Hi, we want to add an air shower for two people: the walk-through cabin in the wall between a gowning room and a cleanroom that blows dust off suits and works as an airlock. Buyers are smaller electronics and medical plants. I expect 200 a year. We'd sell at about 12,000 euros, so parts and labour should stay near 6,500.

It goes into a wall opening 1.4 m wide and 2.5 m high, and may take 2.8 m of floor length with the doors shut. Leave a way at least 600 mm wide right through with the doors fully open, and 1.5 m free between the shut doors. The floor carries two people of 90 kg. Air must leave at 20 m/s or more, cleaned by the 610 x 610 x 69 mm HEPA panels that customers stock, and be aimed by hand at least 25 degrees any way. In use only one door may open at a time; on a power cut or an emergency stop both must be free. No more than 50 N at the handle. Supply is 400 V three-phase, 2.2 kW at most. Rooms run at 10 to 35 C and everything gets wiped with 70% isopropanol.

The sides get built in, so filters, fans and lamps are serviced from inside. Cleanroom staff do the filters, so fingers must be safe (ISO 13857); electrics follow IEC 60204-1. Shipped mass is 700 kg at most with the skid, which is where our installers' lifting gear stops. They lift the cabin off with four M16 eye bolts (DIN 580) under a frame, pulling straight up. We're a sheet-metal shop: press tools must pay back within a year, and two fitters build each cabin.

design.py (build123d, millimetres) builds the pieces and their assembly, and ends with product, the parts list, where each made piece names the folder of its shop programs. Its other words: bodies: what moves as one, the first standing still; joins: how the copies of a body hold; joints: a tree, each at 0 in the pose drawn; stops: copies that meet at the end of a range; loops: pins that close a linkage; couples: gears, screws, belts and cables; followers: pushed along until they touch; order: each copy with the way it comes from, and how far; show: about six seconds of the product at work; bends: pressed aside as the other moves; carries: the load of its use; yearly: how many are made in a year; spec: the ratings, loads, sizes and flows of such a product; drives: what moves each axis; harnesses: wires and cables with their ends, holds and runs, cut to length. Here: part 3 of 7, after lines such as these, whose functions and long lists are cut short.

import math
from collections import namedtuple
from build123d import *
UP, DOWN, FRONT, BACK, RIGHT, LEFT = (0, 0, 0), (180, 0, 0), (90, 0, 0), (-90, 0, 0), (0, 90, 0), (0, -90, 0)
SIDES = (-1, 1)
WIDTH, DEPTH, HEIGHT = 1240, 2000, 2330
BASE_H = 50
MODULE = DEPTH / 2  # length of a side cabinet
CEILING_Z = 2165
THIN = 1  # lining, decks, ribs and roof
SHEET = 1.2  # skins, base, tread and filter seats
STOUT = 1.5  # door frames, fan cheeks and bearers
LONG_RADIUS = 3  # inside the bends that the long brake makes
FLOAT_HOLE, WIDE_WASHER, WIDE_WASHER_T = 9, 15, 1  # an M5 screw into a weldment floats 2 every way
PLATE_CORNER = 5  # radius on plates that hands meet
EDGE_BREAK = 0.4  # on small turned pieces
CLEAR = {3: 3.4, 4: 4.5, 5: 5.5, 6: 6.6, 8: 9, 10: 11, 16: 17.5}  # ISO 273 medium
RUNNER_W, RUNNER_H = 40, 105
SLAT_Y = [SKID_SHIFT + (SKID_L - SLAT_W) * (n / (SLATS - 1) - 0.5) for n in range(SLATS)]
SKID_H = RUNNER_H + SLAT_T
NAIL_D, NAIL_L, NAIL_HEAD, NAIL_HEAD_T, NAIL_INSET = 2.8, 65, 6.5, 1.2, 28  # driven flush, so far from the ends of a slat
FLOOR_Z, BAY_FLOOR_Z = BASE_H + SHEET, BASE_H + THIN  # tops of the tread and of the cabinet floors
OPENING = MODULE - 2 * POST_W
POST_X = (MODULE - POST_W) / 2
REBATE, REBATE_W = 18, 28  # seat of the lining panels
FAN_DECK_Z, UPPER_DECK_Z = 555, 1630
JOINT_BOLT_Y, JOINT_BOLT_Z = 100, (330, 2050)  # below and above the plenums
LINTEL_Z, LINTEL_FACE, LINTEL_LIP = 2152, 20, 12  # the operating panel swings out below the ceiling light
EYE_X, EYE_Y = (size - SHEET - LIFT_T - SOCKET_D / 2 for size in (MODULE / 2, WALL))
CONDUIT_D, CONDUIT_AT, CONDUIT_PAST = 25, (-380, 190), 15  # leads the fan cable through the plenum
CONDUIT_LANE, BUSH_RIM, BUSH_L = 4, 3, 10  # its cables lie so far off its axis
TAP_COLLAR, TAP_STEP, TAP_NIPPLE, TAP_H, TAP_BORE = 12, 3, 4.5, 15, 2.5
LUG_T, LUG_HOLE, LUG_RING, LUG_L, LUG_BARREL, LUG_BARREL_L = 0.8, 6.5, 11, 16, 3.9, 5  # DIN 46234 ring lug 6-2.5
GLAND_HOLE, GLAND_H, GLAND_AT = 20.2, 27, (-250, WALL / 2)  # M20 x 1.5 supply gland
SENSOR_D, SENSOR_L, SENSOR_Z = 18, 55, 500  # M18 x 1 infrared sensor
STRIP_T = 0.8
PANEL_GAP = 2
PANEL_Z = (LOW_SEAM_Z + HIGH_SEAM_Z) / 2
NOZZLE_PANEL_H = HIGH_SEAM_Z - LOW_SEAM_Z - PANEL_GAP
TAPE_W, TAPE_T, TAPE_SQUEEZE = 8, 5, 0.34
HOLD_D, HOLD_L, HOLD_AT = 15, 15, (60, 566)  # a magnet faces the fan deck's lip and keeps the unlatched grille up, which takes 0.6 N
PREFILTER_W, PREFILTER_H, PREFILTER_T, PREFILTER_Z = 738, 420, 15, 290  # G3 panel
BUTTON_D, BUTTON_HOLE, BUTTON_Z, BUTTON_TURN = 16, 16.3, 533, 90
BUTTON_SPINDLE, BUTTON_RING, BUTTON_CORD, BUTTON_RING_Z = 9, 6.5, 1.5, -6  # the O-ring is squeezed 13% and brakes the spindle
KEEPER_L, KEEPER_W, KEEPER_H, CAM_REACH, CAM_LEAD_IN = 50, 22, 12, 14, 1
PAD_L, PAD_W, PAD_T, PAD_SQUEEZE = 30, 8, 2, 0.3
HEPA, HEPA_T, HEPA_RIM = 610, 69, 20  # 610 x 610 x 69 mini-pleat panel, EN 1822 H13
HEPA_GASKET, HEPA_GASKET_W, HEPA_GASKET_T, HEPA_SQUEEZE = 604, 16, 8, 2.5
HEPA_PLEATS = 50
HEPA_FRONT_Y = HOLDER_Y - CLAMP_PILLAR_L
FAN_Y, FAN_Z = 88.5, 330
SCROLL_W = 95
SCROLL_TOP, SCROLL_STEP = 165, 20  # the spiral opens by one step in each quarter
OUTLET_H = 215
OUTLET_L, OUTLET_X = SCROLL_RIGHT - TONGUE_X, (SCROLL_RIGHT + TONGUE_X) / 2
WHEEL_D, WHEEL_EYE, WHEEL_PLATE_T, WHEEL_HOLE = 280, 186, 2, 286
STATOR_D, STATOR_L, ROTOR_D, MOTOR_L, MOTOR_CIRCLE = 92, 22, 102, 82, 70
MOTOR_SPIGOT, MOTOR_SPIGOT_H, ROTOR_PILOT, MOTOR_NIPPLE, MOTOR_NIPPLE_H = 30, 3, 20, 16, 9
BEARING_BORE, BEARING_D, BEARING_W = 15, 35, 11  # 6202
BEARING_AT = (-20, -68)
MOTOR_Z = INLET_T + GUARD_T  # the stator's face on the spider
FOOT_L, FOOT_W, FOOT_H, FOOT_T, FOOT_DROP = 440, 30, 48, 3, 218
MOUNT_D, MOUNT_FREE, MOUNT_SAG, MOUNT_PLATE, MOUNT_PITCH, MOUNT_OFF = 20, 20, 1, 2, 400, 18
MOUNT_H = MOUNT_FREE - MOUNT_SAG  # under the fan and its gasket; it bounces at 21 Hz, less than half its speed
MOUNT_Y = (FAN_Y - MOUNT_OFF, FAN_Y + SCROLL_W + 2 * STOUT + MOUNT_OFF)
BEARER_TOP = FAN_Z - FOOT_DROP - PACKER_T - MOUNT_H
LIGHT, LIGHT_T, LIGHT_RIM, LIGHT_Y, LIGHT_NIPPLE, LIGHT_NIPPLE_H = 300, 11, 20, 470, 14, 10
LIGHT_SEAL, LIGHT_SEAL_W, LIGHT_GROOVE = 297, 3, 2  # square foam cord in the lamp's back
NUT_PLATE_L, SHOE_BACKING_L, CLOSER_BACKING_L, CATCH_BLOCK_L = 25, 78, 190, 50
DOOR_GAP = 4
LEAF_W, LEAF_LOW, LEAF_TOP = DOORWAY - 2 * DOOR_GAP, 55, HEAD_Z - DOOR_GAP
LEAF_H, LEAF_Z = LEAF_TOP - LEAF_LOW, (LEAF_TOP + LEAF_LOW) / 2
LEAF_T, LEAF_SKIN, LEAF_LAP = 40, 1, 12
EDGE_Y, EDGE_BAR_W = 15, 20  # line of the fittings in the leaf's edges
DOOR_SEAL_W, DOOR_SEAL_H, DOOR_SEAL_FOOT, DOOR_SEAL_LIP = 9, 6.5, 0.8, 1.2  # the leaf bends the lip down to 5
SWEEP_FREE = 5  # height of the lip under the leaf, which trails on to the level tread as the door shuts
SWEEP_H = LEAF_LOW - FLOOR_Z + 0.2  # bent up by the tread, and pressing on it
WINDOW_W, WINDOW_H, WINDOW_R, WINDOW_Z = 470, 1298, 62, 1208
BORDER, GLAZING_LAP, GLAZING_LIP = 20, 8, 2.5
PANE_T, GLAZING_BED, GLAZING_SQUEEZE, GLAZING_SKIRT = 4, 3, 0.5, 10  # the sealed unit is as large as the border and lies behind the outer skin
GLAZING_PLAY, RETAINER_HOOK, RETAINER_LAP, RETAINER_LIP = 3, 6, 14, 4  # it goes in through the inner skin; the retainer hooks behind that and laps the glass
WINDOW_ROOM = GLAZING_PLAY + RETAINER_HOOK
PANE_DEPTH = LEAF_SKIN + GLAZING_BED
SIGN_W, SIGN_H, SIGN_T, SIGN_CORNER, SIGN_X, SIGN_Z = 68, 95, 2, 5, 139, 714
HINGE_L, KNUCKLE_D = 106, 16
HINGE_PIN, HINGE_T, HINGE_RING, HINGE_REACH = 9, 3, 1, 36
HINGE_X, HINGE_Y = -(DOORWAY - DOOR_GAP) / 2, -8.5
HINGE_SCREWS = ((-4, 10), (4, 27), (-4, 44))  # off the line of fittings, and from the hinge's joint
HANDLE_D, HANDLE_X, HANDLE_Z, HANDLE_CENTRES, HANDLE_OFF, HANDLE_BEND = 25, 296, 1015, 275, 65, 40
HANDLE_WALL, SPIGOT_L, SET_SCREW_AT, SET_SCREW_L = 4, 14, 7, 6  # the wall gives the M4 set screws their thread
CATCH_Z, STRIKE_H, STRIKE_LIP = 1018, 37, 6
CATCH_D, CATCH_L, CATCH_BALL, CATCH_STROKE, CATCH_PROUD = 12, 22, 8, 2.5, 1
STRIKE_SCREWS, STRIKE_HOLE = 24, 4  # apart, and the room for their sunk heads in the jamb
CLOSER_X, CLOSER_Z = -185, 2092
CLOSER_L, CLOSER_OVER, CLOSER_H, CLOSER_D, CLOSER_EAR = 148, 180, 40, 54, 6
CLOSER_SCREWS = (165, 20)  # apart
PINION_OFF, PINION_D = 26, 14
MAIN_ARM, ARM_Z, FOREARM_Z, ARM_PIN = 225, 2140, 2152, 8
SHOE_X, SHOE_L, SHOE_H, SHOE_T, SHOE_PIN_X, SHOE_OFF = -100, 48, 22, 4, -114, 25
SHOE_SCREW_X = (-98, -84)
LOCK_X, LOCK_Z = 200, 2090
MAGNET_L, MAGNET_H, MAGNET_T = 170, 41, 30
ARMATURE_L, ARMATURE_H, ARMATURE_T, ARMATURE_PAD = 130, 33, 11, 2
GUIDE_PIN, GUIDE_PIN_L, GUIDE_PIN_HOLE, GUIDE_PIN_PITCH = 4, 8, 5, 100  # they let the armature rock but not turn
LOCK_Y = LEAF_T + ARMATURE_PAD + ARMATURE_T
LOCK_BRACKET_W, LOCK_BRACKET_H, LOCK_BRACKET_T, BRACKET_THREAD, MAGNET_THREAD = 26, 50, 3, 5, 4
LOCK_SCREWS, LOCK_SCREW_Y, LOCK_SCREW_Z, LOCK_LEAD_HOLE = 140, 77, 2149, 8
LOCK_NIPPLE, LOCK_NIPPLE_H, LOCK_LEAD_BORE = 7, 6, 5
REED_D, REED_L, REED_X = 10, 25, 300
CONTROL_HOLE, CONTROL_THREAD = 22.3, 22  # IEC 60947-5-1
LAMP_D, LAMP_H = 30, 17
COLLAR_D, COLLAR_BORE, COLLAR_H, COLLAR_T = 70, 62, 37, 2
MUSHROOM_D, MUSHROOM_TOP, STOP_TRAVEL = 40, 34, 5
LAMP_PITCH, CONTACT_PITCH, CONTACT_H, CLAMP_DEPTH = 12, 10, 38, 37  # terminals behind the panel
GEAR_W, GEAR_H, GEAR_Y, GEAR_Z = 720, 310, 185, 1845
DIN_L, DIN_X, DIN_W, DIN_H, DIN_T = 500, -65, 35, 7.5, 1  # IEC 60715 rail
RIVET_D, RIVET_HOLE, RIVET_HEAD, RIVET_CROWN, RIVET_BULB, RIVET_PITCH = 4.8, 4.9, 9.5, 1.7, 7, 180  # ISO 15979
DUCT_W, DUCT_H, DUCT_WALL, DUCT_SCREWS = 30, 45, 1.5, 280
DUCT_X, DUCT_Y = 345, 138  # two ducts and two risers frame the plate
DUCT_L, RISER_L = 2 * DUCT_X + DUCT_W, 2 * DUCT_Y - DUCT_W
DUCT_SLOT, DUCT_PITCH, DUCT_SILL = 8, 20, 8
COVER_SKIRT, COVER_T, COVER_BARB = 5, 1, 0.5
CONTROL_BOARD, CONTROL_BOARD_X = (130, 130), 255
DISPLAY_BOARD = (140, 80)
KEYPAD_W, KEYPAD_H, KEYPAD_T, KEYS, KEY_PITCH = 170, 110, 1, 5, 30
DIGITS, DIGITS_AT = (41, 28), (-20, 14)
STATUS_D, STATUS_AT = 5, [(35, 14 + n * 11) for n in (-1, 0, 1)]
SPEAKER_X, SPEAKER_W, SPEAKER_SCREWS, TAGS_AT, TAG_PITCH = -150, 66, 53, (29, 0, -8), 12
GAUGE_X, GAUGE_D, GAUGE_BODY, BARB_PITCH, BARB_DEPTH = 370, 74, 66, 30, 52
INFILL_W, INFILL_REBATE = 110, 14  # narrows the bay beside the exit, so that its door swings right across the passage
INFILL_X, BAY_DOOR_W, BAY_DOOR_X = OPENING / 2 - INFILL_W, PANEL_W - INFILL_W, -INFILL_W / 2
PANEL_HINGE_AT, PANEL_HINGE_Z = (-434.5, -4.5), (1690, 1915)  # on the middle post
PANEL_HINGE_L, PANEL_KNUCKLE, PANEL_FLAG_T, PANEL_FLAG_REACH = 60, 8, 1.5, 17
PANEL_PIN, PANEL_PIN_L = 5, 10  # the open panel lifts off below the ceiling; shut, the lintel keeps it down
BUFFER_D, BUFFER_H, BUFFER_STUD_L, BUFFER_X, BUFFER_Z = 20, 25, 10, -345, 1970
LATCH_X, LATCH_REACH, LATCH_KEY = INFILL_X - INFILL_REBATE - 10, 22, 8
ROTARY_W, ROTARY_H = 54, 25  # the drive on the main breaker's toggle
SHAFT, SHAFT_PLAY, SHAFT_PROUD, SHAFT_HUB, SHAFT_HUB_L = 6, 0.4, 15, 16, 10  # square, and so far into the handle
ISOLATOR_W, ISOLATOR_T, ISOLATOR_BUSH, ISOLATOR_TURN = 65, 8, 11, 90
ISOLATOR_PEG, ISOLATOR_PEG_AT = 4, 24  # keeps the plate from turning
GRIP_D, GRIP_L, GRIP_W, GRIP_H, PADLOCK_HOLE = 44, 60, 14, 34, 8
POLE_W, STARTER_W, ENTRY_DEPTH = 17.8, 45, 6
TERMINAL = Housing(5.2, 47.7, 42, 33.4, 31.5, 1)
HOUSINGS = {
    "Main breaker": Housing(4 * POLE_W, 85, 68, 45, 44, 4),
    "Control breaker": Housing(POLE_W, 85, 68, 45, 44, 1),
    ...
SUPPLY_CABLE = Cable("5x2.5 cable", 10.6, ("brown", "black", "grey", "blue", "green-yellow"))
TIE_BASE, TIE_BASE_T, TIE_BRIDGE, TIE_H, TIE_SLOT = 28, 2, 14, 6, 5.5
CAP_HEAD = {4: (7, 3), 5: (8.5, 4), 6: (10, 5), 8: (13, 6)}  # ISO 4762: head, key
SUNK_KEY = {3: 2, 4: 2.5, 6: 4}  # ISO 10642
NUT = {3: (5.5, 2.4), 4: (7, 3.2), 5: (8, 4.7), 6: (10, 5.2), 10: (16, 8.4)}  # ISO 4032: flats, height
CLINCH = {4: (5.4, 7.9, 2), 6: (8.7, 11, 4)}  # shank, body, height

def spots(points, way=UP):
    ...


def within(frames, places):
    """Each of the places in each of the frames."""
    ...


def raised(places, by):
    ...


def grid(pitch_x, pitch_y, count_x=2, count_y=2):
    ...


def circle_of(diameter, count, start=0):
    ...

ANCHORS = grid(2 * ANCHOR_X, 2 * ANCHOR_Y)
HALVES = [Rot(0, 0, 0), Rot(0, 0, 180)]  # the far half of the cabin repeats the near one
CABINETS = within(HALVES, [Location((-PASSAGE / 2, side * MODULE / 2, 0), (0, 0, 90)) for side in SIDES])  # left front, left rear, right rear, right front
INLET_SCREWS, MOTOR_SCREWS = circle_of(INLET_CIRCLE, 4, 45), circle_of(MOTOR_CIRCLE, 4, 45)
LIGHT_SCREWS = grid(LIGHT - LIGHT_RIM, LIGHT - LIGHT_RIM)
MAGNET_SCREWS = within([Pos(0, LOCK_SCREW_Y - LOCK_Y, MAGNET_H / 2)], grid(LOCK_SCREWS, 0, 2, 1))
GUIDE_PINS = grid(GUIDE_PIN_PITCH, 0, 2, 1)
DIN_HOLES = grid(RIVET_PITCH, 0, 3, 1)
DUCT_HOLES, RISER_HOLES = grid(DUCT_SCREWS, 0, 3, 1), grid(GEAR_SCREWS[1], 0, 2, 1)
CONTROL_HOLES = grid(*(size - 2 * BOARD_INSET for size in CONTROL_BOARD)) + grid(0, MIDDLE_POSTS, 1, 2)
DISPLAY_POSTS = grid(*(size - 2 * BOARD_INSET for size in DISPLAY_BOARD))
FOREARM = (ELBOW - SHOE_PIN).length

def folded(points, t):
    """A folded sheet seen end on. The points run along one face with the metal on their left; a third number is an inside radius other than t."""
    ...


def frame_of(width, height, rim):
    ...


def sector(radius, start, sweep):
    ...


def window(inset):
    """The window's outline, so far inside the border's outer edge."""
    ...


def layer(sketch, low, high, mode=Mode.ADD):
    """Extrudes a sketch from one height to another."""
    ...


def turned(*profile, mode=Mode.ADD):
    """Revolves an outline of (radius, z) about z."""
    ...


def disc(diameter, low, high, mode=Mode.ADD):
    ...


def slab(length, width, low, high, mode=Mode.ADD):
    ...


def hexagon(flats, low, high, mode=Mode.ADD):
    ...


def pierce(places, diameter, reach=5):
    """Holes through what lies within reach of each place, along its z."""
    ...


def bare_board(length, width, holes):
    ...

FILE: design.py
def make_control_board():
    return bare_board(*CONTROL_BOARD, CONTROL_HOLES)


def make_display_board():
    return bare_board(*DISPLAY_BOARD, DISPLAY_POSTS)


# ======== Bought units: air path


def make_motor_stator():
    """Flange, cable outlet, winding, bearing tube and both bearings of an external-rotor motor; its face lies on z = 0."""
    with BuildPart() as stator:
        disc(ROTOR_D - 20, BEARING_AT[1] + 1, -STATOR_L - 3)
        fillet(stator.edges().filter_by(GeomType.CIRCLE), 7)
        disc(BEARING_D + 7, BEARING_AT[1], -STATOR_L)
        disc(STATOR_D, -STATOR_L, 0)
        disc(MOTOR_SPIGOT, 0, MOTOR_SPIGOT_H)
        disc(MOTOR_NIPPLE, MOTOR_SPIGOT_H, MOTOR_NIPPLE_H)
        disc(BEARING_BORE, BEARING_AT[1], -6, Mode.SUBTRACT)
        for z, top in zip(BEARING_AT, (-6, BEARING_AT[0])):
            disc(BEARING_D - 6, z + BEARING_W, top, Mode.SUBTRACT)
        pierce(MOTOR_SCREWS, 5, 10)
    return stator.part


def make_motor_rotor():
    with BuildPart() as rotor:
        disc(ROTOR_D, -MOTOR_L, -STATOR_L - 2)
        fillet(rotor.edges().sort_by(Axis.Z)[0], 4)
        disc(ROTOR_D - 18, 10 - MOTOR_L, -STATOR_L, Mode.SUBTRACT)
        disc(BEARING_BORE - 0.05, -MOTOR_L, -7)
        disc(BEARING_BORE + 5, -MOTOR_L, BEARING_AT[1] - 0.05)  # shoulder
        disc(BEARING_BORE + 5, BEARING_AT[0] + BEARING_W + 0.05, -7)  # retaining ring
        disc(ROTOR_PILOT - 0.03, -MOTOR_L - WHEEL_PLATE_T, -MOTOR_L)
        pierce(raised(MOTOR_SCREWS, -MOTOR_L), 5, 10)
    return rotor.part


def make_mount_plates():
    """The stud's plate and the tapped one, which only the rubber joins."""
    with BuildPart() as plates:
        disc(MOUNT_D - 0.6, 0, MOUNT_PLATE)
        disc(6, -18, 0)
        disc(MOUNT_D - 0.6, MOUNT_H - MOUNT_PLATE, MOUNT_H)
        disc(9.4, MOUNT_H - 7, MOUNT_H)
        disc(6, MOUNT_H - 6, MOUNT_H, Mode.SUBTRACT)
    return plates.part


def make_mount_rubber():
    with BuildPart() as rubber:
        disc(MOUNT_D, MOUNT_PLATE, MOUNT_H - MOUNT_PLATE)
        disc(9.4, MOUNT_H - 7, MOUNT_H, Mode.SUBTRACT)
    return rubber.part


def filter_frame(width, height, depth, rim):
    """A channel frame, open inward."""
    with BuildPart() as frame:
        slab(width, height, 0, depth)
        fillet(frame.edges().filter_by(Axis.X), 1.3)
        slab(width - 2 * rim, height - 2 * rim, 0, depth, Mode.SUBTRACT)
        slab(width - 2, height - 2, 1, depth - 1, Mode.SUBTRACT)
    return frame.part


def make_hepa_frame():
    return filter_frame(HEPA, HEPA, HEPA_T, HEPA_RIM)


def make_hepa_pleats():
    width, paper = HEPA - 2, 8
    crests = [(width * (n / (2 * HEPA_PLEATS) - 0.5), HEPA_T - 6 - paper if n % 2 else 6) for n in range(2 * HEPA_PLEATS + 1)]
    with BuildPart() as pack:
        with BuildSketch(Plane.XZ):
            Polygon(*crests, *((x, z + paper) for x, z in reversed(crests)), align=None)
        extrude(amount=width / 2, both=True)
    return pack.part


def make_hepa_gasket():
    with BuildPart() as gasket:
        layer(frame_of(HEPA_GASKET, HEPA_GASKET, HEPA_GASKET_W), HEPA_T, HEPA_T + HEPA_GASKET_T)
    return gasket.part


def make_prefilter_frame():
    return filter_frame(PREFILTER_W, PREFILTER_H, PREFILTER_T, 16)


def make_prefilter_mat():
    with BuildPart() as mat:
        slab(PREFILTER_W - 2, PREFILTER_H - 2, 1, PREFILTER_T - 1)
    return mat.part


def make_panel_tape():
    """Seals the nozzle panel and the upper panel all round, and runs on down both sides of the grille so that the air has to pass the prefilter."""
    width, foot, top = OPENING - 2 * SHEET, PREFILTER_Z - PREFILTER_H / 2, LINTEL_Z - SHEET
    with BuildPart() as tape:
        with BuildSketch():
            with Locations(*[(0, z) for z in (-NOZZLE_PANEL_H / 2, NOZZLE_PANEL_H / 2, top - TAPE_W / 2 - PANEL_Z)]):
                Rectangle(width, TAPE_W)
            with Locations(*[(side * (width - TAPE_W) / 2, top - PANEL_Z) for side in SIDES]):
                Rectangle(TAPE_W, top - foot, align=(Align.CENTER, Align.MAX))
        extrude(amount=TAPE_T)
    return tape.part


def make_bay_tape():
    """In the switchgear's cabinet it follows the infill's rebate."""
    low, high = (NOZZLE_PANEL_H + TAPE_W) / 2, LINTEL_Z - SHEET - PANEL_Z
    with BuildPart() as tape:
        add(make_panel_tape())
        with Locations((INFILL_X - SHEET, low)):
            Box(INFILL_W, high - low, TAPE_T, align=Align.MIN, mode=Mode.SUBTRACT)
            Box(TAPE_W, high - low, TAPE_T, align=(Align.MAX, Align.MIN, Align.MIN))
    return tape.part


def make_grille_magnet():
    with BuildPart() as magnet:
        disc(HOLD_D, 0, HOLD_L)
    return magnet.part


def make_keeper_pad():
    with BuildPart() as pad:
        slab(PAD_L, PAD_W, 0, PAD_T)
    return pad.part


def make_turn_button_body():
    with BuildPart() as body:
        disc(24, 0, 4)
        chamfer(body.edges().sort_by(Axis.Z)[-1], 1)
        disc(BUTTON_D, 0.1 - REBATE - STOUT, 0)
        disc(BUTTON_SPINDLE + 0.1, -REBATE - STOUT, 4, Mode.SUBTRACT)
        layer(sector(8, 0, 60 + BUTTON_TURN), 1.5, 4, Mode.SUBTRACT)  # limits the turn
    return body.part


def latch_spindle():
    with BuildPart(mode=Mode.PRIVATE) as spindle:
        disc(19, 4.05, 8)
        disc(BUTTON_SPINDLE, -REBATE - STOUT - 2.5, 6)
        layer(sector(7.5, 0, 60), 2, 6)
        with Locations((0, 0, BUTTON_RING_Z - 1)):
            add(make_ring(BUTTON_RING, BUTTON_D, 2), mode=Mode.SUBTRACT)
    return spindle.part


def make_turn_button():
    with BuildPart() as knob:
        slab(7, 34, 6, 22)
        fillet(knob.edges().filter_by(Axis.X).group_by(Axis.Z)[-1], 7)
        add(latch_spindle())
    return knob.part


def make_panel_latch():
    """Its square takes a cabinet key."""
    with BuildPart() as insert:
        slab(LATCH_KEY, LATCH_KEY, 6, 14)
        chamfer(insert.edges().group_by(Axis.Z)[-1], 1)
        add(latch_spindle())
    return insert.part


def make_turn_button_ring():
    with BuildPart() as ring:
        Torus((BUTTON_RING + BUTTON_CORD) / 2, BUTTON_CORD / 2)
    return ring.part


def make_latch_cam(reach):
    with BuildPart() as cam:
        with BuildSketch(Plane.XY.offset(-REBATE - STOUT)):
            with Locations((0, (reach - 7) / 2)):
                RectangleRounded(14, reach + 7, 3)
        extrude(amount=-2.5)
        chamfer(cam.edges().group_by(Axis.Z)[-1], CAM_LEAD_IN)
        pierce([(0, 0, -REBATE)], BUTTON_SPINDLE)
    return cam.part


# ======== Bought units: doors


def make_door_core():
    """Honeycomb, cut round the window and the backing plates; drawn solid"""
    with BuildPart() as core:
        with BuildSketch(Plane.XZ.offset(-LEAF_SKIN)):
            with Locations((0, LEAF_Z)):
                Rectangle(LEAF_W - 20, LEAF_H - 12)
            add(Pos(0, WINDOW_Z) * window(-WINDOW_ROOM - LEAF_SKIN), mode=Mode.SUBTRACT)
            for x, width, depth in ((CLOSER_X, CLOSER_BACKING_L + 4, 58), (LOCK_X, ARMATURE_L + 4, 58), (REED_X, REED_D + 4, REED_L)):  # the reed's magnet is glued to the floor of its pocket
                with Locations((x, LEAF_TOP)):
                    Rectangle(width, depth, align=(Align.CENTER, Align.MAX), mode=Mode.SUBTRACT)
            with Locations((LEAF_W / 2, CATCH_Z)):
                Rectangle(54, 54, mode=Mode.SUBTRACT)
            with Locations(*[(HANDLE_X, HANDLE_Z + side * HANDLE_CENTRES / 2) for side in SIDES]):
                Circle(8.1, mode=Mode.SUBTRACT)
        extrude(amount=2 * LEAF_SKIN - LEAF_T)
    return core.part


def make_panes():
    """Both glasses of a sealed unit."""
    with BuildPart() as panes:
        for low in (-PANE_DEPTH - PANE_T, PANE_DEPTH - LEAF_T):
            layer(window(0), low, low + PANE_T)
    return panes.part


def make_pane_spacer():
    faces = (PANE_DEPTH + PANE_T - LEAF_T, -PANE_DEPTH - PANE_T)
    with BuildPart() as spacer:
        layer(window(0), *faces)
        layer(window(BORDER - GLAZING_LAP), *faces, Mode.SUBTRACT)
    return spacer.part


def make_door_sign():
    with BuildPart() as sign:
        slab(SIGN_W, SIGN_H, 0, SIGN_T)
        fillet(sign.edges().filter_by(Axis.Z), SIGN_CORNER)
    return sign.part


def make_glazing_gasket():
    """Its groove grips the skin; behind the skin it beds the glass's face, and its skirt the glass's edge."""
    bed = -PANE_DEPTH - GLAZING_SQUEEZE
    with BuildPart() as gasket:
        layer(window(0), 0, GLAZING_LIP)
        layer(window(GLAZING_LAP), -LEAF_SKIN, 0)
        layer(window(-WINDOW_ROOM), -GLAZING_SKIRT, -LEAF_SKIN)
        layer(window(0), -GLAZING_SKIRT, bed, Mode.SUBTRACT)
        layer(window(BORDER), bed, GLAZING_LIP, Mode.SUBTRACT)
        fillet(gasket.edges().group_by(Axis.Z)[-1], 2)
    return gasket.part


def make_glazing_retainer():
    """A self-locking window rubber: its foot fills the room round the glass behind the inner skin. Unzipped and drawn out, it frees the unit. Its zip is drawn shut"""
    bed = -PANE_DEPTH - GLAZING_SQUEEZE
    with BuildPart() as rubber:
        layer(window(-WINDOW_ROOM), 0, RETAINER_LIP)
        layer(window(-GLAZING_PLAY), -LEAF_SKIN, 0)
        layer(window(-WINDOW_ROOM), -GLAZING_SKIRT, -LEAF_SKIN)
        layer(window(0), -GLAZING_SKIRT, bed, Mode.SUBTRACT)
        layer(window(RETAINER_LAP), bed, RETAINER_LIP, Mode.SUBTRACT)
        fillet(rubber.edges().group_by(Axis.Z)[-1], 3)
    return rubber.part


def make_door_gasket():
    """A V section on jambs and head, drawn free, with its feet on y = 0. Its lip bends at about 1 N a metre, so that the closer can shut the door on it."""
    stations, height = ((0, DOOR_SEAL_FOOT), (DOOR_SEAL_W - DOOR_SEAL_LIP, DOOR_SEAL_H)), LEAF_TOP - FLOOR_Z
    with BuildPart() as gasket:
        for back, mode in ((0, Mode.ADD), (DOOR_SEAL_LIP, Mode.SUBTRACT)):
            for inset, z in stations:
                with BuildSketch(Plane.XY.offset(z)):
                    Rectangle(LEAF_W - 2 * (inset + back), 2 * (height - inset - back))
            loft(ruled=True, mode=mode)
        layer(frame_of(LEAF_W, 2 * height, DOOR_SEAL_W), 0, DOOR_SEAL_FOOT)
        split(bisect_by=Plane.XZ, keep=Keep.BOTTOM)
    return gasket.part


def make_door_sweep():
    """A lower V section, drawn as it sits: the end of its lip lies along the tread."""
    slope = math.atan2(SWEEP_FREE - DOOR_SEAL_FOOT, DOOR_SEAL_W - DOOR_SEAL_LIP)
    knee, back = (SWEEP_H - DOOR_SEAL_FOOT) / math.tan(slope), SWEEP_H - DOOR_SEAL_LIP * math.sin(slope)
    tip = knee + (SWEEP_FREE - SWEEP_H) / math.sin(slope)
    end = [(knee + DOOR_SEAL_LIP * (1 - math.cos(slope)), back), (tip, back), (tip, SWEEP_H), (knee, SWEEP_H)]
    foot = [(0, DOOR_SEAL_FOOT), (0, 0), (DOOR_SEAL_W, 0), (DOOR_SEAL_W, DOOR_SEAL_FOOT)]
    with BuildPart() as seal:
        with BuildSketch(Plane.YZ):
            Polygon(*foot, (DOOR_SEAL_LIP, DOOR_SEAL_FOOT), *end, align=None)
        extrude(amount=LEAF_W / 2, both=True)
    return seal.part


def hinge_flag(up):
    """A knuckle on the z axis with its flag in the door gap: the jamb's below the joint (-1), the leaf's above (1)."""
    low, high = sorted((up * HINGE_RING / 2, up * HINGE_L / 2))
    face = up * (DOOR_GAP / 2 - HINGE_T)
    with BuildPart(mode=Mode.PRIVATE) as flag:
        disc(KNUCKLE_D, low, high)
        chamfer(flag.edges().filter_by(GeomType.CIRCLE), 0.5)
        with Locations((face + up * HINGE_T / 2, HINGE_REACH / 2)):
            slab(HINGE_T, HINGE_REACH, low, high)
        with Locations(*spots(((face, EDGE_Y - HINGE_Y + off, up * z) for off, z in HINGE_SCREWS), LEFT if up > 0 else RIGHT)):
            CounterSinkHole(CLEAR[4] / 2, 4.5, HINGE_T, 90)
    return flag.part


def make_hinge_pin_flag():
    with BuildPart() as flag:
        add(hinge_flag(-1))
        disc(HINGE_PIN, -HINGE_RING, 35)
        chamfer(flag.edges().sort_by(Axis.Z)[-1], 1.5)
    return flag.part


def make_hinge_door_flag():
    with BuildPart() as flag:
        add(hinge_flag(1))
        disc(HINGE_PIN + 0.1, 0, 40, Mode.SUBTRACT)
    return flag.part


def make_hinge_ring():
    return make_ring(HINGE_PIN + 0.1, KNUCKLE_D - 1, HINGE_RING)


def make_closer_body():
    """About its pinion on the z axis; its back lies on the leaf, toward +y."""
    half = CLOSER_H / 2
    with BuildPart() as body:
        with Locations((0, PINION_OFF - CLOSER_D / 2)):
            Box(CLOSER_L, CLOSER_D, CLOSER_H)
        chamfer(body.edges().filter_by(Axis.X).group_by(Axis.Y)[0], 9)
        with Locations(Location((0, PINION_OFF, 0), FRONT)):
            slab(CLOSER_OVER, CLOSER_H, 0, CLOSER_EAR)
            pierce(grid(*CLOSER_SCREWS), CLEAR[5], CLOSER_EAR)
        with Locations(Location((0, -10, 0), RIGHT)):  # end plugs of the cylinder
            Cylinder(13, CLOSER_L + 3)
        with Locations(*spots(((CLOSER_L / 2, 10, side * 9) for side in SIDES), RIGHT), Location((-CLOSER_L / 2, 10, 0), LEFT)):  # closing, latching and back-check throttles
            disc(7, 0, 2)
            slab(1, 7, 1, 2, Mode.SUBTRACT)
        disc(24, half, half + 4)
        disc(26, -half - 16, -half)  # cap on the pinion's idle end
        fillet(body.edges().sort_by(Axis.Z)[0], 7)
        disc(PINION_D + 0.1, -half, half + 4, Mode.SUBTRACT)
    return body.part


def make_closer_arm():
    """Pinion and main arm, which points to -y."""
    level = ARM_Z - CLOSER_Z
    with BuildPart() as arm:
        disc(PINION_D, 0.1 - CLOSER_H / 2, level)
        disc(22, CLOSER_H / 2 + 8, level - 10)
        with BuildSketch(Plane.YZ):  # the crank that lifts the arm over the leaf
            Polygon((9, level - 18), (9, level - 6), (-6, level + 3), (-30, level + 3), (-30, level - 3), (-12, level - 18), align=None)
        extrude(amount=9, both=True)
        with BuildSketch(Plane.XY.offset(level - 3)):
            with Locations((0, -MAIN_ARM / 2)):
                SlotCenterToCenter(MAIN_ARM, 18, rotation=90)
        extrude(amount=6)
        with Locations((0, -MAIN_ARM)):  # elbow rivet
            disc(14, level - 6, FOREARM_Z - CLOSER_Z - 6.1)
            disc(ARM_PIN, level, FOREARM_Z - CLOSER_Z + 7)
            disc(14, FOREARM_Z - CLOSER_Z + 6.1, FOREARM_Z - CLOSER_Z + 10)
    return arm.part


def make_closer_forearm():
    """From the shoe's pin at the origin along x to the elbow: a rod screwed into a tube."""
    with BuildPart() as arm:
        with Locations(Rot(*RIGHT)):
            disc(8, 0, FOREARM / 2)
            disc(15, 0.46 * FOREARM, 0.46 * FOREARM + 6)  # lock nut
            disc(11.5, 0.46 * FOREARM, FOREARM)
        with Locations((0, 0), (FOREARM, 0)):
            Cylinder(9, 12)
        pierce([(0, 0), (FOREARM, 0)], ARM_PIN + 0.1, 6)
    return arm.part


def make_closer_shoe():
    """About its pin on the z axis; its back lies on the frame's head, toward +y."""
    with BuildPart() as shoe:
        Cylinder(10, SHOE_H - 2)
        Box(20, SHOE_OFF, SHOE_H - 2, align=(Align.CENTER, Align.MIN, Align.CENTER))
        Box(22, 2 * (SHOE_OFF - SHOE_T), 12.2, mode=Mode.SUBTRACT)
        Cylinder(ARM_PIN / 2, SHOE_H + 2)
        with BuildSketch(Plane.XZ.offset(-SHOE_OFF)):
            with Locations((SHOE_X - SHOE_PIN_X, 0)):
                RectangleRounded(SHOE_L, SHOE_H, 4)
        extrude(amount=SHOE_T)
        pierce(spots(((x - SHOE_PIN_X, SHOE_OFF, 0) for x in SHOE_SCREW_X), FRONT), CLEAR[5])
    return shoe.part


def make_catch_body():
    with BuildPart() as body:
        disc(CATCH_D, -CATCH_L, 0)
        chamfer(body.edges().filter_by(GeomType.CIRCLE), 1)
        disc(CATCH_BALL - 0.2, -0.5, 0, Mode.SUBTRACT)  # rolled in, keeps the ball
        disc(CATCH_BALL + 0.1, -CATCH_BALL, -0.5, Mode.SUBTRACT)
        slab(CATCH_D, 2, -1.5, 0, Mode.SUBTRACT)  # for the pin wrench that sets it from the leaf's edge
    return body.part


def make_catch_ball():
    with BuildPart() as ball:
        with Locations((0, 0, CATCH_STROKE - CATCH_BALL / 2)):
            Sphere(CATCH_BALL / 2)
    return ball.part


def make_strike():
    """Wraps the jamb's front corner, which stands on the z axis."""
    with BuildPart() as strike:
        layer(folded([(STRIKE_LIP, 0), (0, 0, LONG_RADIUS + STOUT), (0, EDGE_Y + 10)], STOUT), -STRIKE_H / 2, STRIKE_H / 2)
        pierce([Location((0, EDGE_Y, 0), LEFT)], 5.3)
        with Locations(*spots(((-STOUT, EDGE_Y, side * STRIKE_SCREWS / 2) for side in SIDES), LEFT)):
            CounterSinkHole(CLEAR[3] / 2, 3.36, 3, 90)
    return strike.part


def make_lock_magnet():
    """Its pole face lies on y = 0."""
    with BuildPart() as magnet:
        Box(MAGNET_L, MAGNET_T, MAGNET_H, align=(Align.CENTER, Align.MIN, Align.CENTER))
        fillet(magnet.edges().filter_by(Axis.X), 1)
        pierce(MAGNET_SCREWS, MAGNET_THREAD, 10)
        with Locations((0, LOCK_SCREW_Y - LOCK_Y, MAGNET_H / 2)):
            disc(LOCK_NIPPLE, 0, LOCK_NIPPLE_H)
    return magnet.part


def make_armature():
    with BuildPart() as plate:
        slab(ARMATURE_L, ARMATURE_H, 0, ARMATURE_T)
        fillet(plate.edges().filter_by(Axis.Z), 3)
        with Locations(*GUIDE_PINS):
            disc(GUIDE_PIN, -GUIDE_PIN_L, 0)
        with Locations((0, 0, ARMATURE_T - 0.5)):
            CounterSinkHole(CLEAR[6] / 2, 6.72, ARMATURE_T, 90)
    return plate.part


def make_reed_capsule():
    """Switch and magnet have the same flanged sleeve."""
    with BuildPart() as capsule:
        disc(REED_D, -REED_L, 0)
        disc(REED_D + 3, 0, 1)
    return capsule.part


# ======== Bought units: electrics; the panel's face lies on z = 0


def make_lamp_body():
    with BuildPart() as body:
        disc(LAMP_D, 0, LAMP_H / 2)
        add(make_lamp_lens(), mode=Mode.SUBTRACT)
        disc(CONTROL_THREAD, -42, 0)
        with GridLocations(CONTROL_THREAD + 2, 0, 2, 1):  # terminal bays
            slab(CONTROL_THREAD, 13.5, -42, -33, Mode.SUBTRACT)
        with GridLocations(LAMP_PITCH, 0, 2, 1):
            disc(6.5, -CLAMP_DEPTH, -33)
    return body.part


def make_lamp_lens():
    with BuildPart() as lens:
        disc(LAMP_D - 2, LAMP_H / 2, LAMP_H)
        fillet(lens.edges().sort_by(Axis.Z)[-1], 3.5)
        disc(LAMP_D - 8, 2, LAMP_H / 2)
        disc(LAMP_D - 5, 2, 5)  # bead that holds it in the collar
    return lens.part


def make_stop_collar():
    with BuildPart() as collar:
        disc(COLLAR_D, 0, COLLAR_H)
        disc(COLLAR_BORE, COLLAR_T, COLLAR_H, Mode.SUBTRACT)
        fillet(collar.edges().group_by(Axis.Z)[-1], 1.2)
        pierce([(0, 0)], CONTROL_HOLE)
    return collar.part


def make_stop_body():
    with BuildPart() as body:
        disc(29.5, COLLAR_T, 13)
        disc(CONTROL_THREAD, -11, COLLAR_T)
        disc(18.2, 9 - STOP_TRAVEL, 13, Mode.SUBTRACT)
        disc(20.4, 9 - STOP_TRAVEL, 11, Mode.SUBTRACT)  # the stem's collar runs here
    return body.part


def make_stop_head():
    stem = [(0, 9), (10, 9), (10, 11), (9, 11), (9, 22)]
    cap = [(MUSHROOM_D / 2, 24), (MUSHROOM_D / 2, MUSHROOM_TOP - 3), (11, MUSHROOM_TOP), (10, MUSHROOM_TOP - 1.5), (0, MUSHROOM_TOP - 1.5)]
    with BuildPart() as head:
        turned(*stem, *cap)
        fillet(head.edges().filter_by(GeomType.CIRCLE).group_by(SortBy.RADIUS)[-1], 2.5)
    return head.part


def make_stop_contacts():
    with BuildPart() as contacts:
        slab(29.5, 29.5, -17, -11)
        with GridLocations(CONTACT_PITCH, 0, 2, 1):
            slab(CONTACT_PITCH - 0.3, CONTACT_H, -45, -17)
        with GridLocations(CONTACT_PITCH, CONTACT_H, 2, 2):  # wire entries
            slab(5, 2 * ENTRY_DEPTH, -CLAMP_DEPTH - 2.5, -CLAMP_DEPTH + 2.5, Mode.SUBTRACT)
    return contacts.part


def make_light_frame():
    with BuildPart() as frame:
        slab(LIGHT, LIGHT, 0, LIGHT_T)
        chamfer(frame.edges().group_by(Axis.Z)[-1], 4)
        slab(LIGHT - 2 * LIGHT_RIM, LIGHT - 2 * LIGHT_RIM, 2, LIGHT_T, Mode.SUBTRACT)
        add(make_light_diffuser(), mode=Mode.SUBTRACT)
        disc(LIGHT_NIPPLE, -LIGHT_NIPPLE_H, 0)
        layer(frame_of(LIGHT_SEAL, LIGHT_SEAL, LIGHT_SEAL_W), 0, LIGHT_GROOVE, Mode.SUBTRACT)
        with Locations(*LIGHT_SCREWS):
            disc(CLEAR[4], 0, LIGHT_T, Mode.SUBTRACT)
            disc(9, 1, LIGHT_T, Mode.SUBTRACT)
    return frame.part


def make_light_gasket():
    with BuildPart() as gasket:
        layer(frame_of(LIGHT_SEAL, LIGHT_SEAL, LIGHT_SEAL_W), LIGHT_GROOVE - LIGHT_SEAL_W, LIGHT_GROOVE)
    return gasket.part


def make_light_diffuser():
    with BuildPart() as diffuser:
        slab(LIGHT - 2 * LIGHT_RIM + 5, LIGHT - 2 * LIGHT_RIM + 5, 2, LIGHT_T - 1)
    return diffuser.part


def make_infrared_sensor():
    with BuildPart() as sensor:
        disc(24, 0, 4)
        chamfer(sensor.edges().sort_by(Axis.Z)[-1], 1.5)
        disc(SENSOR_D, -SENSOR_L, 0)
        with GridLocations(8, 0, 2, 1):  # sender and receiver
            disc(6, 3, 4, Mode.SUBTRACT)
    return sensor.part


def make_keypad():
    with BuildPart() as pad:
        slab(KEYPAD_W, KEYPAD_H, 0, KEYPAD_T)
        fillet(pad.edges().filter_by(Axis.Z), 6)
        with Locations((0, -28)):
            with GridLocations(KEY_PITCH, 0, KEYS, 1):
                disc(18, KEYPAD_T, KEYPAD_T + 0.6)
        with Locations(DIGITS_AT):  # clear windows drawn open
            slab(*DIGITS, 0, KEYPAD_T, Mode.SUBTRACT)
        pierce(STATUS_AT, STATUS_D)
    return pad.part


def make_digits():
    with BuildPart() as display:
        slab(*DIGITS, 0, 8)
        with GridLocations(DIGITS[0] / 2, 0, 2, 1):  # seven segments each
            with GridLocations(0, 9.5, 1, 3):
                slab(8, 1.6, 7.7, 8, Mode.SUBTRACT)
            with GridLocations(10.5, 9.5, 2, 2):
                slab(1.6, 7.5, 7.7, 8, Mode.SUBTRACT)
    return display.part


def make_speaker():
    with BuildPart() as speaker:
        slab(SPEAKER_W, SPEAKER_W, -2, 0)
        fillet(speaker.edges().filter_by(Axis.Z), 6)
        turned((0, -2), (30, -2), (18, -19), (22.5, -19), (22.5, -33), (0, -33))
        turned((0, 0), (28, 0), (9, -12), (0, -9), mode=Mode.SUBTRACT)  # cone
        pierce(grid(SPEAKER_SCREWS, SPEAKER_SCREWS), 3.6)
        with Locations(TAGS_AT):  # solder tags
            slab(8, TAG_PITCH + 6, 0, 1)
    return speaker.part

def make_filter_gauge():
    with BuildPart() as gauge:
        disc(GAUGE_D, 0, 10)
        chamfer(gauge.edges().sort_by(Axis.Z)[-1], 2)
        disc(GAUGE_BODY, -40, 0)
        disc(GAUGE_BODY, 4, 10, Mode.SUBTRACT)
        with PolarLocations(26, 11, 30, 120, endpoint=True):  # a tick for each 50 Pa
            slab(6, 0.8, 3.6, 4, Mode.SUBTRACT)
        with PolarLocations(10, 1, 150):  # hand
            slab(28, 1.2, 4, 5)
        with GridLocations(0, BARB_PITCH, 1, 2):  # hose barbs
            disc(TAP_NIPPLE, -BARB_DEPTH, -40)
    return gauge.part


def make_gauge_glass():
    with BuildPart() as glass:
        disc(GAUGE_BODY, 7.5, 9.5)
    return glass.part


def make_din_rail():
    web, lip = 13.5, DIN_H - DIN_T
    with BuildPart() as rail:
        extrude(Plane.YZ * folded([(-DIN_W / 2, lip), (-web, lip), (-web, 0), (web, 0), (web, lip), (DIN_W / 2, lip)], DIN_T), DIN_L / 2, both=True)
        pierce(DIN_HOLES, RIVET_HOLE)
    return rail.part


def rail_device(width, height, depth, nose, shoulder, poles):
    """A housing that clips over the rail's lips, whose face lies on z = 0, with a wire entry and a screw at both ends of each pole."""
    with BuildPart(mode=Mode.PRIVATE) as case:
        slab(width, height, -5.5, shoulder)
        slab(width, nose, shoulder, depth)
        slab(width, DIN_W - 3, -5.5, 0, Mode.SUBTRACT)
        slab(width, DIN_W + 0.1, -1.05, 0, Mode.SUBTRACT)
        if poles:
            entry = min(0.8 * width / poles, 8)
            with GridLocations(width / poles, height, poles, 2):
                slab(entry, 2 * ENTRY_DEPTH, shoulder / 2 - entry / 2, shoulder / 2 + entry / 2, Mode.SUBTRACT)
            with GridLocations(width / poles, (height + nose) / 2, poles, 2):
                disc(0.8 * entry, shoulder - 4, shoulder, Mode.SUBTRACT)
    return case.part


def make_control_breaker():
    housing = HOUSINGS["Control breaker"]
    with BuildPart() as breaker:
        add(rail_device(*housing))
        with Locations((0, 6)):  # toggle
            slab(housing.width - 8, 7, housing.depth, housing.depth + 8)
    return breaker.part


def make_main_breaker():
    """With the rotary drive that covers its toggle."""
    housing = HOUSINGS["Main breaker"]
    top = housing.depth + ROTARY_H
    with BuildPart() as breaker:
        add(rail_device(*housing))
        slab(ROTARY_W, housing.nose, housing.depth, top)
        disc(SHAFT_HUB + 0.1, top - 2 * SHAFT_HUB_L, top - SHAFT_HUB_L + 0.1, Mode.SUBTRACT)
        disc(2 * SHAFT, top - SHAFT_HUB_L, top, Mode.SUBTRACT)
    return breaker.part


def make_isolator_shaft():
    hub = DIN_H + HOUSINGS["Main breaker"].depth + ROTARY_H - SHAFT_HUB_L - GEAR_Y
    with BuildPart() as shaft:
        slab(SHAFT, SHAFT, hub, SHAFT_PROUD)
        chamfer(shaft.edges().group_by(Axis.Z)[-1], SHAFT / 4)
        disc(SHAFT_HUB, hub - SHAFT_HUB_L, hub)
    return shaft.part


def make_isolator_plate():
    with BuildPart() as plate:
        slab(ISOLATOR_W, ISOLATOR_W, 0, ISOLATOR_T)
        fillet(plate.edges().filter_by(Axis.Z), PLATE_CORNER)
        disc(CONTROL_THREAD, -ISOLATOR_BUSH, 0)
        with Locations((0, ISOLATOR_PEG_AT)):
            disc(ISOLATOR_PEG, -2 * THIN, 0)
        disc(SHAFT_HUB + 0.1, -ISOLATOR_BUSH, ISOLATOR_T, Mode.SUBTRACT)
        layer(sector(SHAFT_HUB, 0, 60 + ISOLATOR_TURN), ISOLATOR_T / 2, ISOLATOR_T, Mode.SUBTRACT)  # on and off
    return plate.part


def make_isolator_handle():
    """Lets go of the shaft, and so of the door, only at off, where a padlock blocks it; its pawl and hasp are undrawn"""
    face, back = ISOLATOR_T + 0.05, -ISOLATOR_BUSH - 2
    with BuildPart() as handle:
        slab(GRIP_W, GRIP_L, face, GRIP_H)
        fillet(handle.edges().filter_by(Axis.X).group_by(Axis.Z)[-1], PLATE_CORNER)
        pierce([Location((0, -GRIP_L / 3, GRIP_H - 10), RIGHT)], PADLOCK_HOLE, GRIP_W)
        disc(GRIP_D, face, face + 6)
        layer(sector(SHAFT_HUB - 1, 0, 60), ISOLATOR_T / 2 + 0.5, face)
        disc(SHAFT_HUB, back, face)
        disc(SHAFT_HUB + 3, back, -ISOLATOR_BUSH - 0.05)
        slab(SHAFT + SHAFT_PLAY, SHAFT + SHAFT_PLAY, back, SHAFT_PROUD + 5, Mode.SUBTRACT)
        turned((0, back), (SHAFT_HUB / 2 - 1, back), (0, ISOLATOR_T), mode=Mode.SUBTRACT)  # funnel that finds the shaft
    return handle.part


def panel_flag(up):
    """A knuckle on the z axis with its flag in the panel's gap: the post's below the joint (-1), the panel's above (1)."""
    low, high = sorted((0, up * PANEL_HINGE_L / 2))
    with BuildPart(mode=Mode.PRIVATE) as flag:
        disc(PANEL_KNUCKLE, low, high)
        with Locations(((PANEL_GAP - OPENING + up * (PANEL_GAP - PANEL_FLAG_T)) / 2 - PANEL_HINGE_AT[0], PANEL_FLAG_REACH / 2)):
            slab(PANEL_FLAG_T, PANEL_FLAG_REACH, low, high)
    return flag.part


def make_post_flag():
    with BuildPart() as flag:
        add(panel_flag(-1))
        disc(PANEL_PIN, 0, PANEL_PIN_L)
        chamfer(flag.edges().sort_by(Axis.Z)[-1], EDGE_BREAK)
    return flag.part


def make_panel_flag():
    with BuildPart() as flag:
        add(panel_flag(1))
        disc(PANEL_PIN + 0.1, 0, PANEL_PIN_L + 1, Mode.SUBTRACT)
    return flag.part


def make_panel_buffer():
    with BuildPart() as buffer:
        disc(BUFFER_D, 0, BUFFER_H)
        disc(6, -BUFFER_STUD_L, 0)
    return buffer.part


def make_contactor():
    return rail_device(*HOUSINGS["Contactor"])


def make_overload_relay():
    housing = HOUSINGS["Overload relay"]
    with BuildPart() as relay:
        add(rail_device(*housing))
        with GridLocations(20, 0, 2, 1):  # current dial and reset button
            disc(10, housing.depth, housing.depth + 3)
    return relay.part


def make_power_supply():
    return rail_device(*HOUSINGS["Power supply"])


def make_terminal():
    return rail_device(*HOUSINGS["Terminal"])


def make_earth_terminal():
    return rail_device(*TERMINAL)


def make_end_clamp():
    housing = HOUSINGS["End clamp"]
    with BuildPart() as clamp:
        add(rail_device(*housing))
        disc(housing.width - 2, housing.shoulder, housing.depth, Mode.SUBTRACT)  # well of the screw that grips the rail
    return clamp.part


def make_duct_cover(length):
    """Its barbs catch under the heads of the duct's fingers."""
    top, low = DUCT_H + COVER_T, DUCT_H - COVER_SKIRT
    with BuildPart() as cover:
        slab(length, DUCT_W, low, top)
        fillet(cover.edges().filter_by(Axis.X).group_by(Axis.Z)[-1], COVER_T)
        slab(length, DUCT_W - 2 * COVER_T, low + COVER_T, DUCT_H, Mode.SUBTRACT)
        slab(length, DUCT_W - 2 * (COVER_T + COVER_BARB), low, DUCT_H, Mode.SUBTRACT)
    return cover.part


def slotted_duct(length, holes):
    neck = DUCT_H - COVER_SKIRT - DUCT_WALL
    with BuildPart(mode=Mode.PRIVATE) as duct:
        slab(length, DUCT_W, 0, DUCT_H)
        slab(length, DUCT_W - 2 * DUCT_WALL, DUCT_WALL, neck, Mode.SUBTRACT)
        slab(length, DUCT_W - 2 * (DUCT_WALL + COVER_T), neck, DUCT_H, Mode.SUBTRACT)
        add(make_duct_cover(length), mode=Mode.SUBTRACT)
        with GridLocations(DUCT_PITCH, 0, 2 * int((length - 2 * DUCT_W) / (2 * DUCT_PITCH)), 1):
            slab(DUCT_SLOT, DUCT_W, DUCT_SILL, DUCT_H, Mode.SUBTRACT)
        pierce(holes, CLEAR[4])
    return duct.part


def make_wire_duct():
    with BuildPart() as duct:
        add(slotted_duct(DUCT_L, DUCT_HOLES))
        with Locations(*[(side * DUCT_X, DUCT_W / 2) for side in SIDES]):  # the wall is broken out where the risers meet it
            slab(DUCT_W, DUCT_W, DUCT_WALL, DUCT_H, Mode.SUBTRACT)
    return duct.part


def make_riser_duct():
    return slotted_duct(RISER_L, RISER_HOLES)


def make_supply_gland():
    with BuildPart() as gland:
        disc(24, 6.5, GLAND_H)
        fillet(gland.edges().sort_by(Axis.Z)[-1], 5)
        hexagon(25, 0, 6.5)
        hexagon(25, 10, 19)
        disc(20, -8, 0)
        disc(SUPPLY_CABLE.d, -8, GLAND_H, Mode.SUBTRACT)
    return gland.part


def make_grommet(hole, bore, panel, blind=False):
    edge = hole / 2
    with BuildPart() as grommet:
        turned((0, 2), (edge + 2.5, 2), (edge + 2.5, 0), (edge, 0), (edge, -panel), (edge + 1, -panel), (edge + 1, -panel - 1), (edge - 0.5, -panel - 3), (0, -panel - 3))
        disc(bore, -panel - 3, 0 if blind else 2, Mode.SUBTRACT)
    return grommet.part


def make_tie_mount():
    with BuildPart() as mount:
        slab(TIE_BASE, TIE_BASE, 0, TIE_BASE_T)
        fillet(mount.edges().filter_by(Axis.Z), 2)
        slab(TIE_BRIDGE, TIE_BRIDGE, TIE_BASE_T, TIE_H)
        with PolarLocations(0, 2, 0, 180):  # the tie goes through either way
            slab(TIE_SLOT, TIE_BRIDGE, TIE_BASE_T, TIE_H - TIE_BASE_T, Mode.SUBTRACT)
    return mount.part


def conduit_plug():
    with BuildPart(mode=Mode.PRIVATE) as plug:
        disc(CONDUIT_D + 1, 0, BUSH_RIM)
        disc(CONDUIT_D - 2 * SHEET, -BUSH_L, 0)
    return plug.part


def make_conduit_bush():
    with BuildPart() as bush:
        add(conduit_plug())
        disc(CONDUIT_D - 5, -BUSH_L, BUSH_RIM, Mode.SUBTRACT)
        fillet(bush.edges().group_by(Axis.Z)[-1], 1.2)
    return bush.part


def make_conduit_seal(*cables):
    """Shuts the conduit's lower end round its cables, so that the fan draws no air through the top bay."""
    with BuildPart() as seal:
        add(conduit_plug())
        for side, cable in zip(SIDES, cables):
            pierce([(0, side * CONDUIT_LANE)], cable.d, BUSH_L)
    return seal.part


# ======== Fasteners


def make_cap_screw(d, length):
    head, key = CAP_HEAD[d]
    with BuildPart() as screw:
        disc(head, 0, d)
        disc(d, -length, 0)
        hexagon(key, d / 2, d, Mode.SUBTRACT)
    return screw.part


def make_flange_screw():
    """DIN 6921 M6 x 12."""
    with BuildPart() as screw:
        turned((0, -12), (3, -12), (3, 0), (7.1, 0), (7.1, 1.1), (5, 2), (0, 2))
        hexagon(10, 0, 6.6)
    return screw.part


def make_button_screw(length):
    """ISO 7380 M5."""
    with BuildPart() as screw:
        disc(9.5, 0, 2.75)
        fillet(screw.edges().sort_by(Axis.Z)[-1], 2.3)
        disc(5, -length, 0)
        hexagon(3, 0.8, 2.75, Mode.SUBTRACT)
    return screw.part


def make_washer_screw():
    """An M5 x 10 button head with a wide captive washer."""
    with BuildPart() as screw:
        disc(WIDE_WASHER, 0, WIDE_WASHER_T)
        with Locations((0, 0, WIDE_WASHER_T)):
            add(make_button_screw(10))
    return screw.part


def make_sunk_screw(d, length):
    with BuildPart() as screw:
        turned((0, 0), (1.12 * d, 0), (d / 2, -0.62 * d), (d / 2, -length), (0, -length))
        hexagon(SUNK_KEY[d], -0.45 * d, 0, Mode.SUBTRACT)
    return screw.part


def make_pan_screw(d, length, head, height, point=0.0):
    with BuildPart() as screw:
        disc(head, 0, height)
        fillet(screw.edges().sort_by(Axis.Z)[-1], height / 2)
        disc(d, -length, 0)
        if point:
            turned((0.4, -length), (d / 2, -length), (d / 2, point - length), mode=Mode.SUBTRACT)
        slab(head / 2, d / 5, height / 2, height, Mode.SUBTRACT)
        slab(d / 5, head / 2, height / 2, height, Mode.SUBTRACT)
    return screw.part


def make_tapping_screw():
    return make_pan_screw(4.2, 9.5, 8, 3.5, 3.4)


def make_transit_bolt():
    with BuildPart() as bolt:
        hexagon(16, 0, 6.4)
        disc(10, -35, 0)
    return bolt.part


def make_nail():
    head, shank = NAIL_HEAD / 2, NAIL_D / 2
    with BuildPart() as nail:
        turned((0, 0), (head, 0), (head, -NAIL_HEAD_T / 2), (shank, -NAIL_HEAD_T), (shank, 3 * shank - NAIL_L), (0, -NAIL_L))
    return nail.part


def make_nut(d, flats=None, height=None):
    flats, height = (flats, height) if flats else NUT[d]
    with BuildPart() as nut:
        hexagon(flats, 0, height)
        disc(d, 0, height, Mode.SUBTRACT)
    return nut.part


def make_lock_nut(d):
    """ISO 7040 or ISO 10511, with its nylon ring."""
    flats, height = NUT[d]
    with BuildPart() as nut:
        add(make_nut(d))
        turned((d / 2, height), (0.47 * flats, height), (0.47 * flats, height + 1.1), (0.4 * flats, height + 1.8), (d / 2, height + 1.8))
    return nut.part


def make_ring(bore, outside, height):
    with BuildPart() as ring:
        disc(outside, 0, height)
        disc(bore, 0, height, Mode.SUBTRACT)
    return ring.part


def make_ring_nut(d, outside, height):
    with BuildPart() as nut:
        add(make_ring(d, outside, height))
        pierce(circle_of(outside + 1, 12), 3, height)
    return nut.part


def make_knurled_nut():
    with BuildPart() as nut:
        turned((2, 0), (4, 0), (4, 5.2), (8, 5.2), (8, 9.2), (2, 9.2))
    return nut.part


def make_clinch_nut(d):
    shank, body, height = CLINCH[d]
    with BuildPart() as nut:
        turned((d / 2, -0.9), (shank / 2, -0.9), (shank / 2, 0), (body / 2, 0), (body / 2, height), (d / 2, height))
    return nut.part


def make_weld_stud(d, length):
    with BuildPart() as stud:
        disc(d + 1.5, 0, 1)
        disc(d, 0, length)
    return stud.part


def make_earth_lug():
    """Its wire leaves along y."""
    with BuildPart() as lug:
        with BuildSketch():
            Circle(LUG_RING / 2)
            Rectangle(LUG_BARREL - LUG_T, LUG_L - LUG_BARREL_L, align=(Align.CENTER, Align.MIN))
            Circle(LUG_HOLE / 2, mode=Mode.SUBTRACT)
        extrude(amount=LUG_T)
        with Locations(Location((0, LUG_L, LUG_BARREL / 2), FRONT)):
            add(make_ring(LUG_BARREL - 2 * LUG_T, LUG_BARREL, LUG_BARREL_L))
    return lug.part


def make_blind_rivet():
    """As set through the rail and the gear plate, with the mandrel's head locked in its bulb."""
    shank, back, core = RIVET_D / 2, -DIN_T - STOUT, 0.3 * RIVET_D
    head = [(0, 0.5), (core, 0.5), (core, RIVET_CROWN), (RIVET_HEAD / 2, 0.6), (RIVET_HEAD / 2, 0)]
    bulb = [(RIVET_BULB / 2, back), (RIVET_BULB / 2, back - shank), (shank, back - RIVET_D), (core, back - RIVET_D - core), (0, back - RIVET_D - core)]
    with BuildPart() as rivet:
        turned(*head, (shank, 0), (shank, back), *bulb)
    return rivet.part


def make_clinch_stud(d, length):
    with BuildPart() as stud:
        disc(d, 0, length)
        chamfer(stud.edges().sort_by(Axis.Z)[-1], 0.5)
    return stud.part


def make_e_clip():
    with BuildPart() as clip:
        add(make_ring(4, 9, 0.7))
        with Locations((4, 0)):
            slab(8, 3.3, 0, 0.7, Mode.SUBTRACT)
    return clip.part


def make_set_screw():
    """ISO 4026 M4."""
    with BuildPart() as screw:
        disc(4, -SET_SCREW_L, 0)
        chamfer(screw.edges().sort_by(Axis.Z)[0], 0.5)
        hexagon(2, -2.5, 0, Mode.SUBTRACT)
    return screw.part


# ======== Where the copies stand

CABIN = Pos(0, 0, SKID_H)
MODULES = within([CABIN], CABINETS)
ENDS = within([CABIN], within(HALVES, [Pos(0, -DEPTH / 2)]))  # exit, entry
ROOF = CABIN * Pos(0, 0, CEILING_Z)


def in_modules(*places):
    return within(MODULES, places)


def at_ends(*places):
    return within(ENDS, places)


UPSIDE_DOWN = Location((0, 0, BASE_H + HEIGHT), (0, 180, 0))
SLAT_PLACES = spots((0, y, RUNNER_H) for y in SLAT_Y)
ANCHOR_PLACES = within([CABIN], ANCHORS)
JOINT_BOLTS = within(MODULES[::2], spots(((MODULE / 2 - SHEET, JOINT_BOLT_Y, z) for z in JOINT_BOLT_Z), LEFT))
STRIPS = [module * Location((side * POST_X, 0, FLOOR_Z), FRONT) for module, side in zip(MODULES, (1, -1, 1, -1))]
SENSOR = [STRIPS[3] * Pos(0, SENSOR_Z - FLOOR_Z, STRIP_T)]
GLAND_SEAT = [MODULES[3] * Pos(*GLAND_AT, HEIGHT)]
OUTER_CORNERS = [module * Location((side * EYE_X, EYE_Y, HEIGHT - THIN), (0, 0, turn)) for module, (side, turn) in zip(MODULES, 2 * ((-1, 270), (1, 180)))]
CONDUIT_FEET = in_modules(Location((*CONDUIT_AT, FAN_DECK_Z - CONDUIT_PAST), DOWN))

FANS = in_modules(Location((0, FAN_Y, FAN_Z), FRONT))
MOTORS = raised(FANS, MOTOR_Z)
OUTLETS = within(FANS, [Location((OUTLET_X, OUTLET_H, -STOUT - SCROLL_W / 2), BACK)])
FAN_FEET = in_modules(*(Location((SCROLL_STEP, y, FAN_Z - FOOT_DROP), (0, 0, turn)) for y, turn in ((FAN_Y, 180), (FAN_Y + SCROLL_W + 2 * STOUT, 0))))
MOUNTS = in_modules(*spots((SCROLL_STEP + side * MOUNT_PITCH / 2, y, BEARER_TOP) for side in SIDES for y in MOUNT_Y))
HEPAS = in_modules(Location((0, HEPA_FRONT_Y, PANEL_Z), BACK))
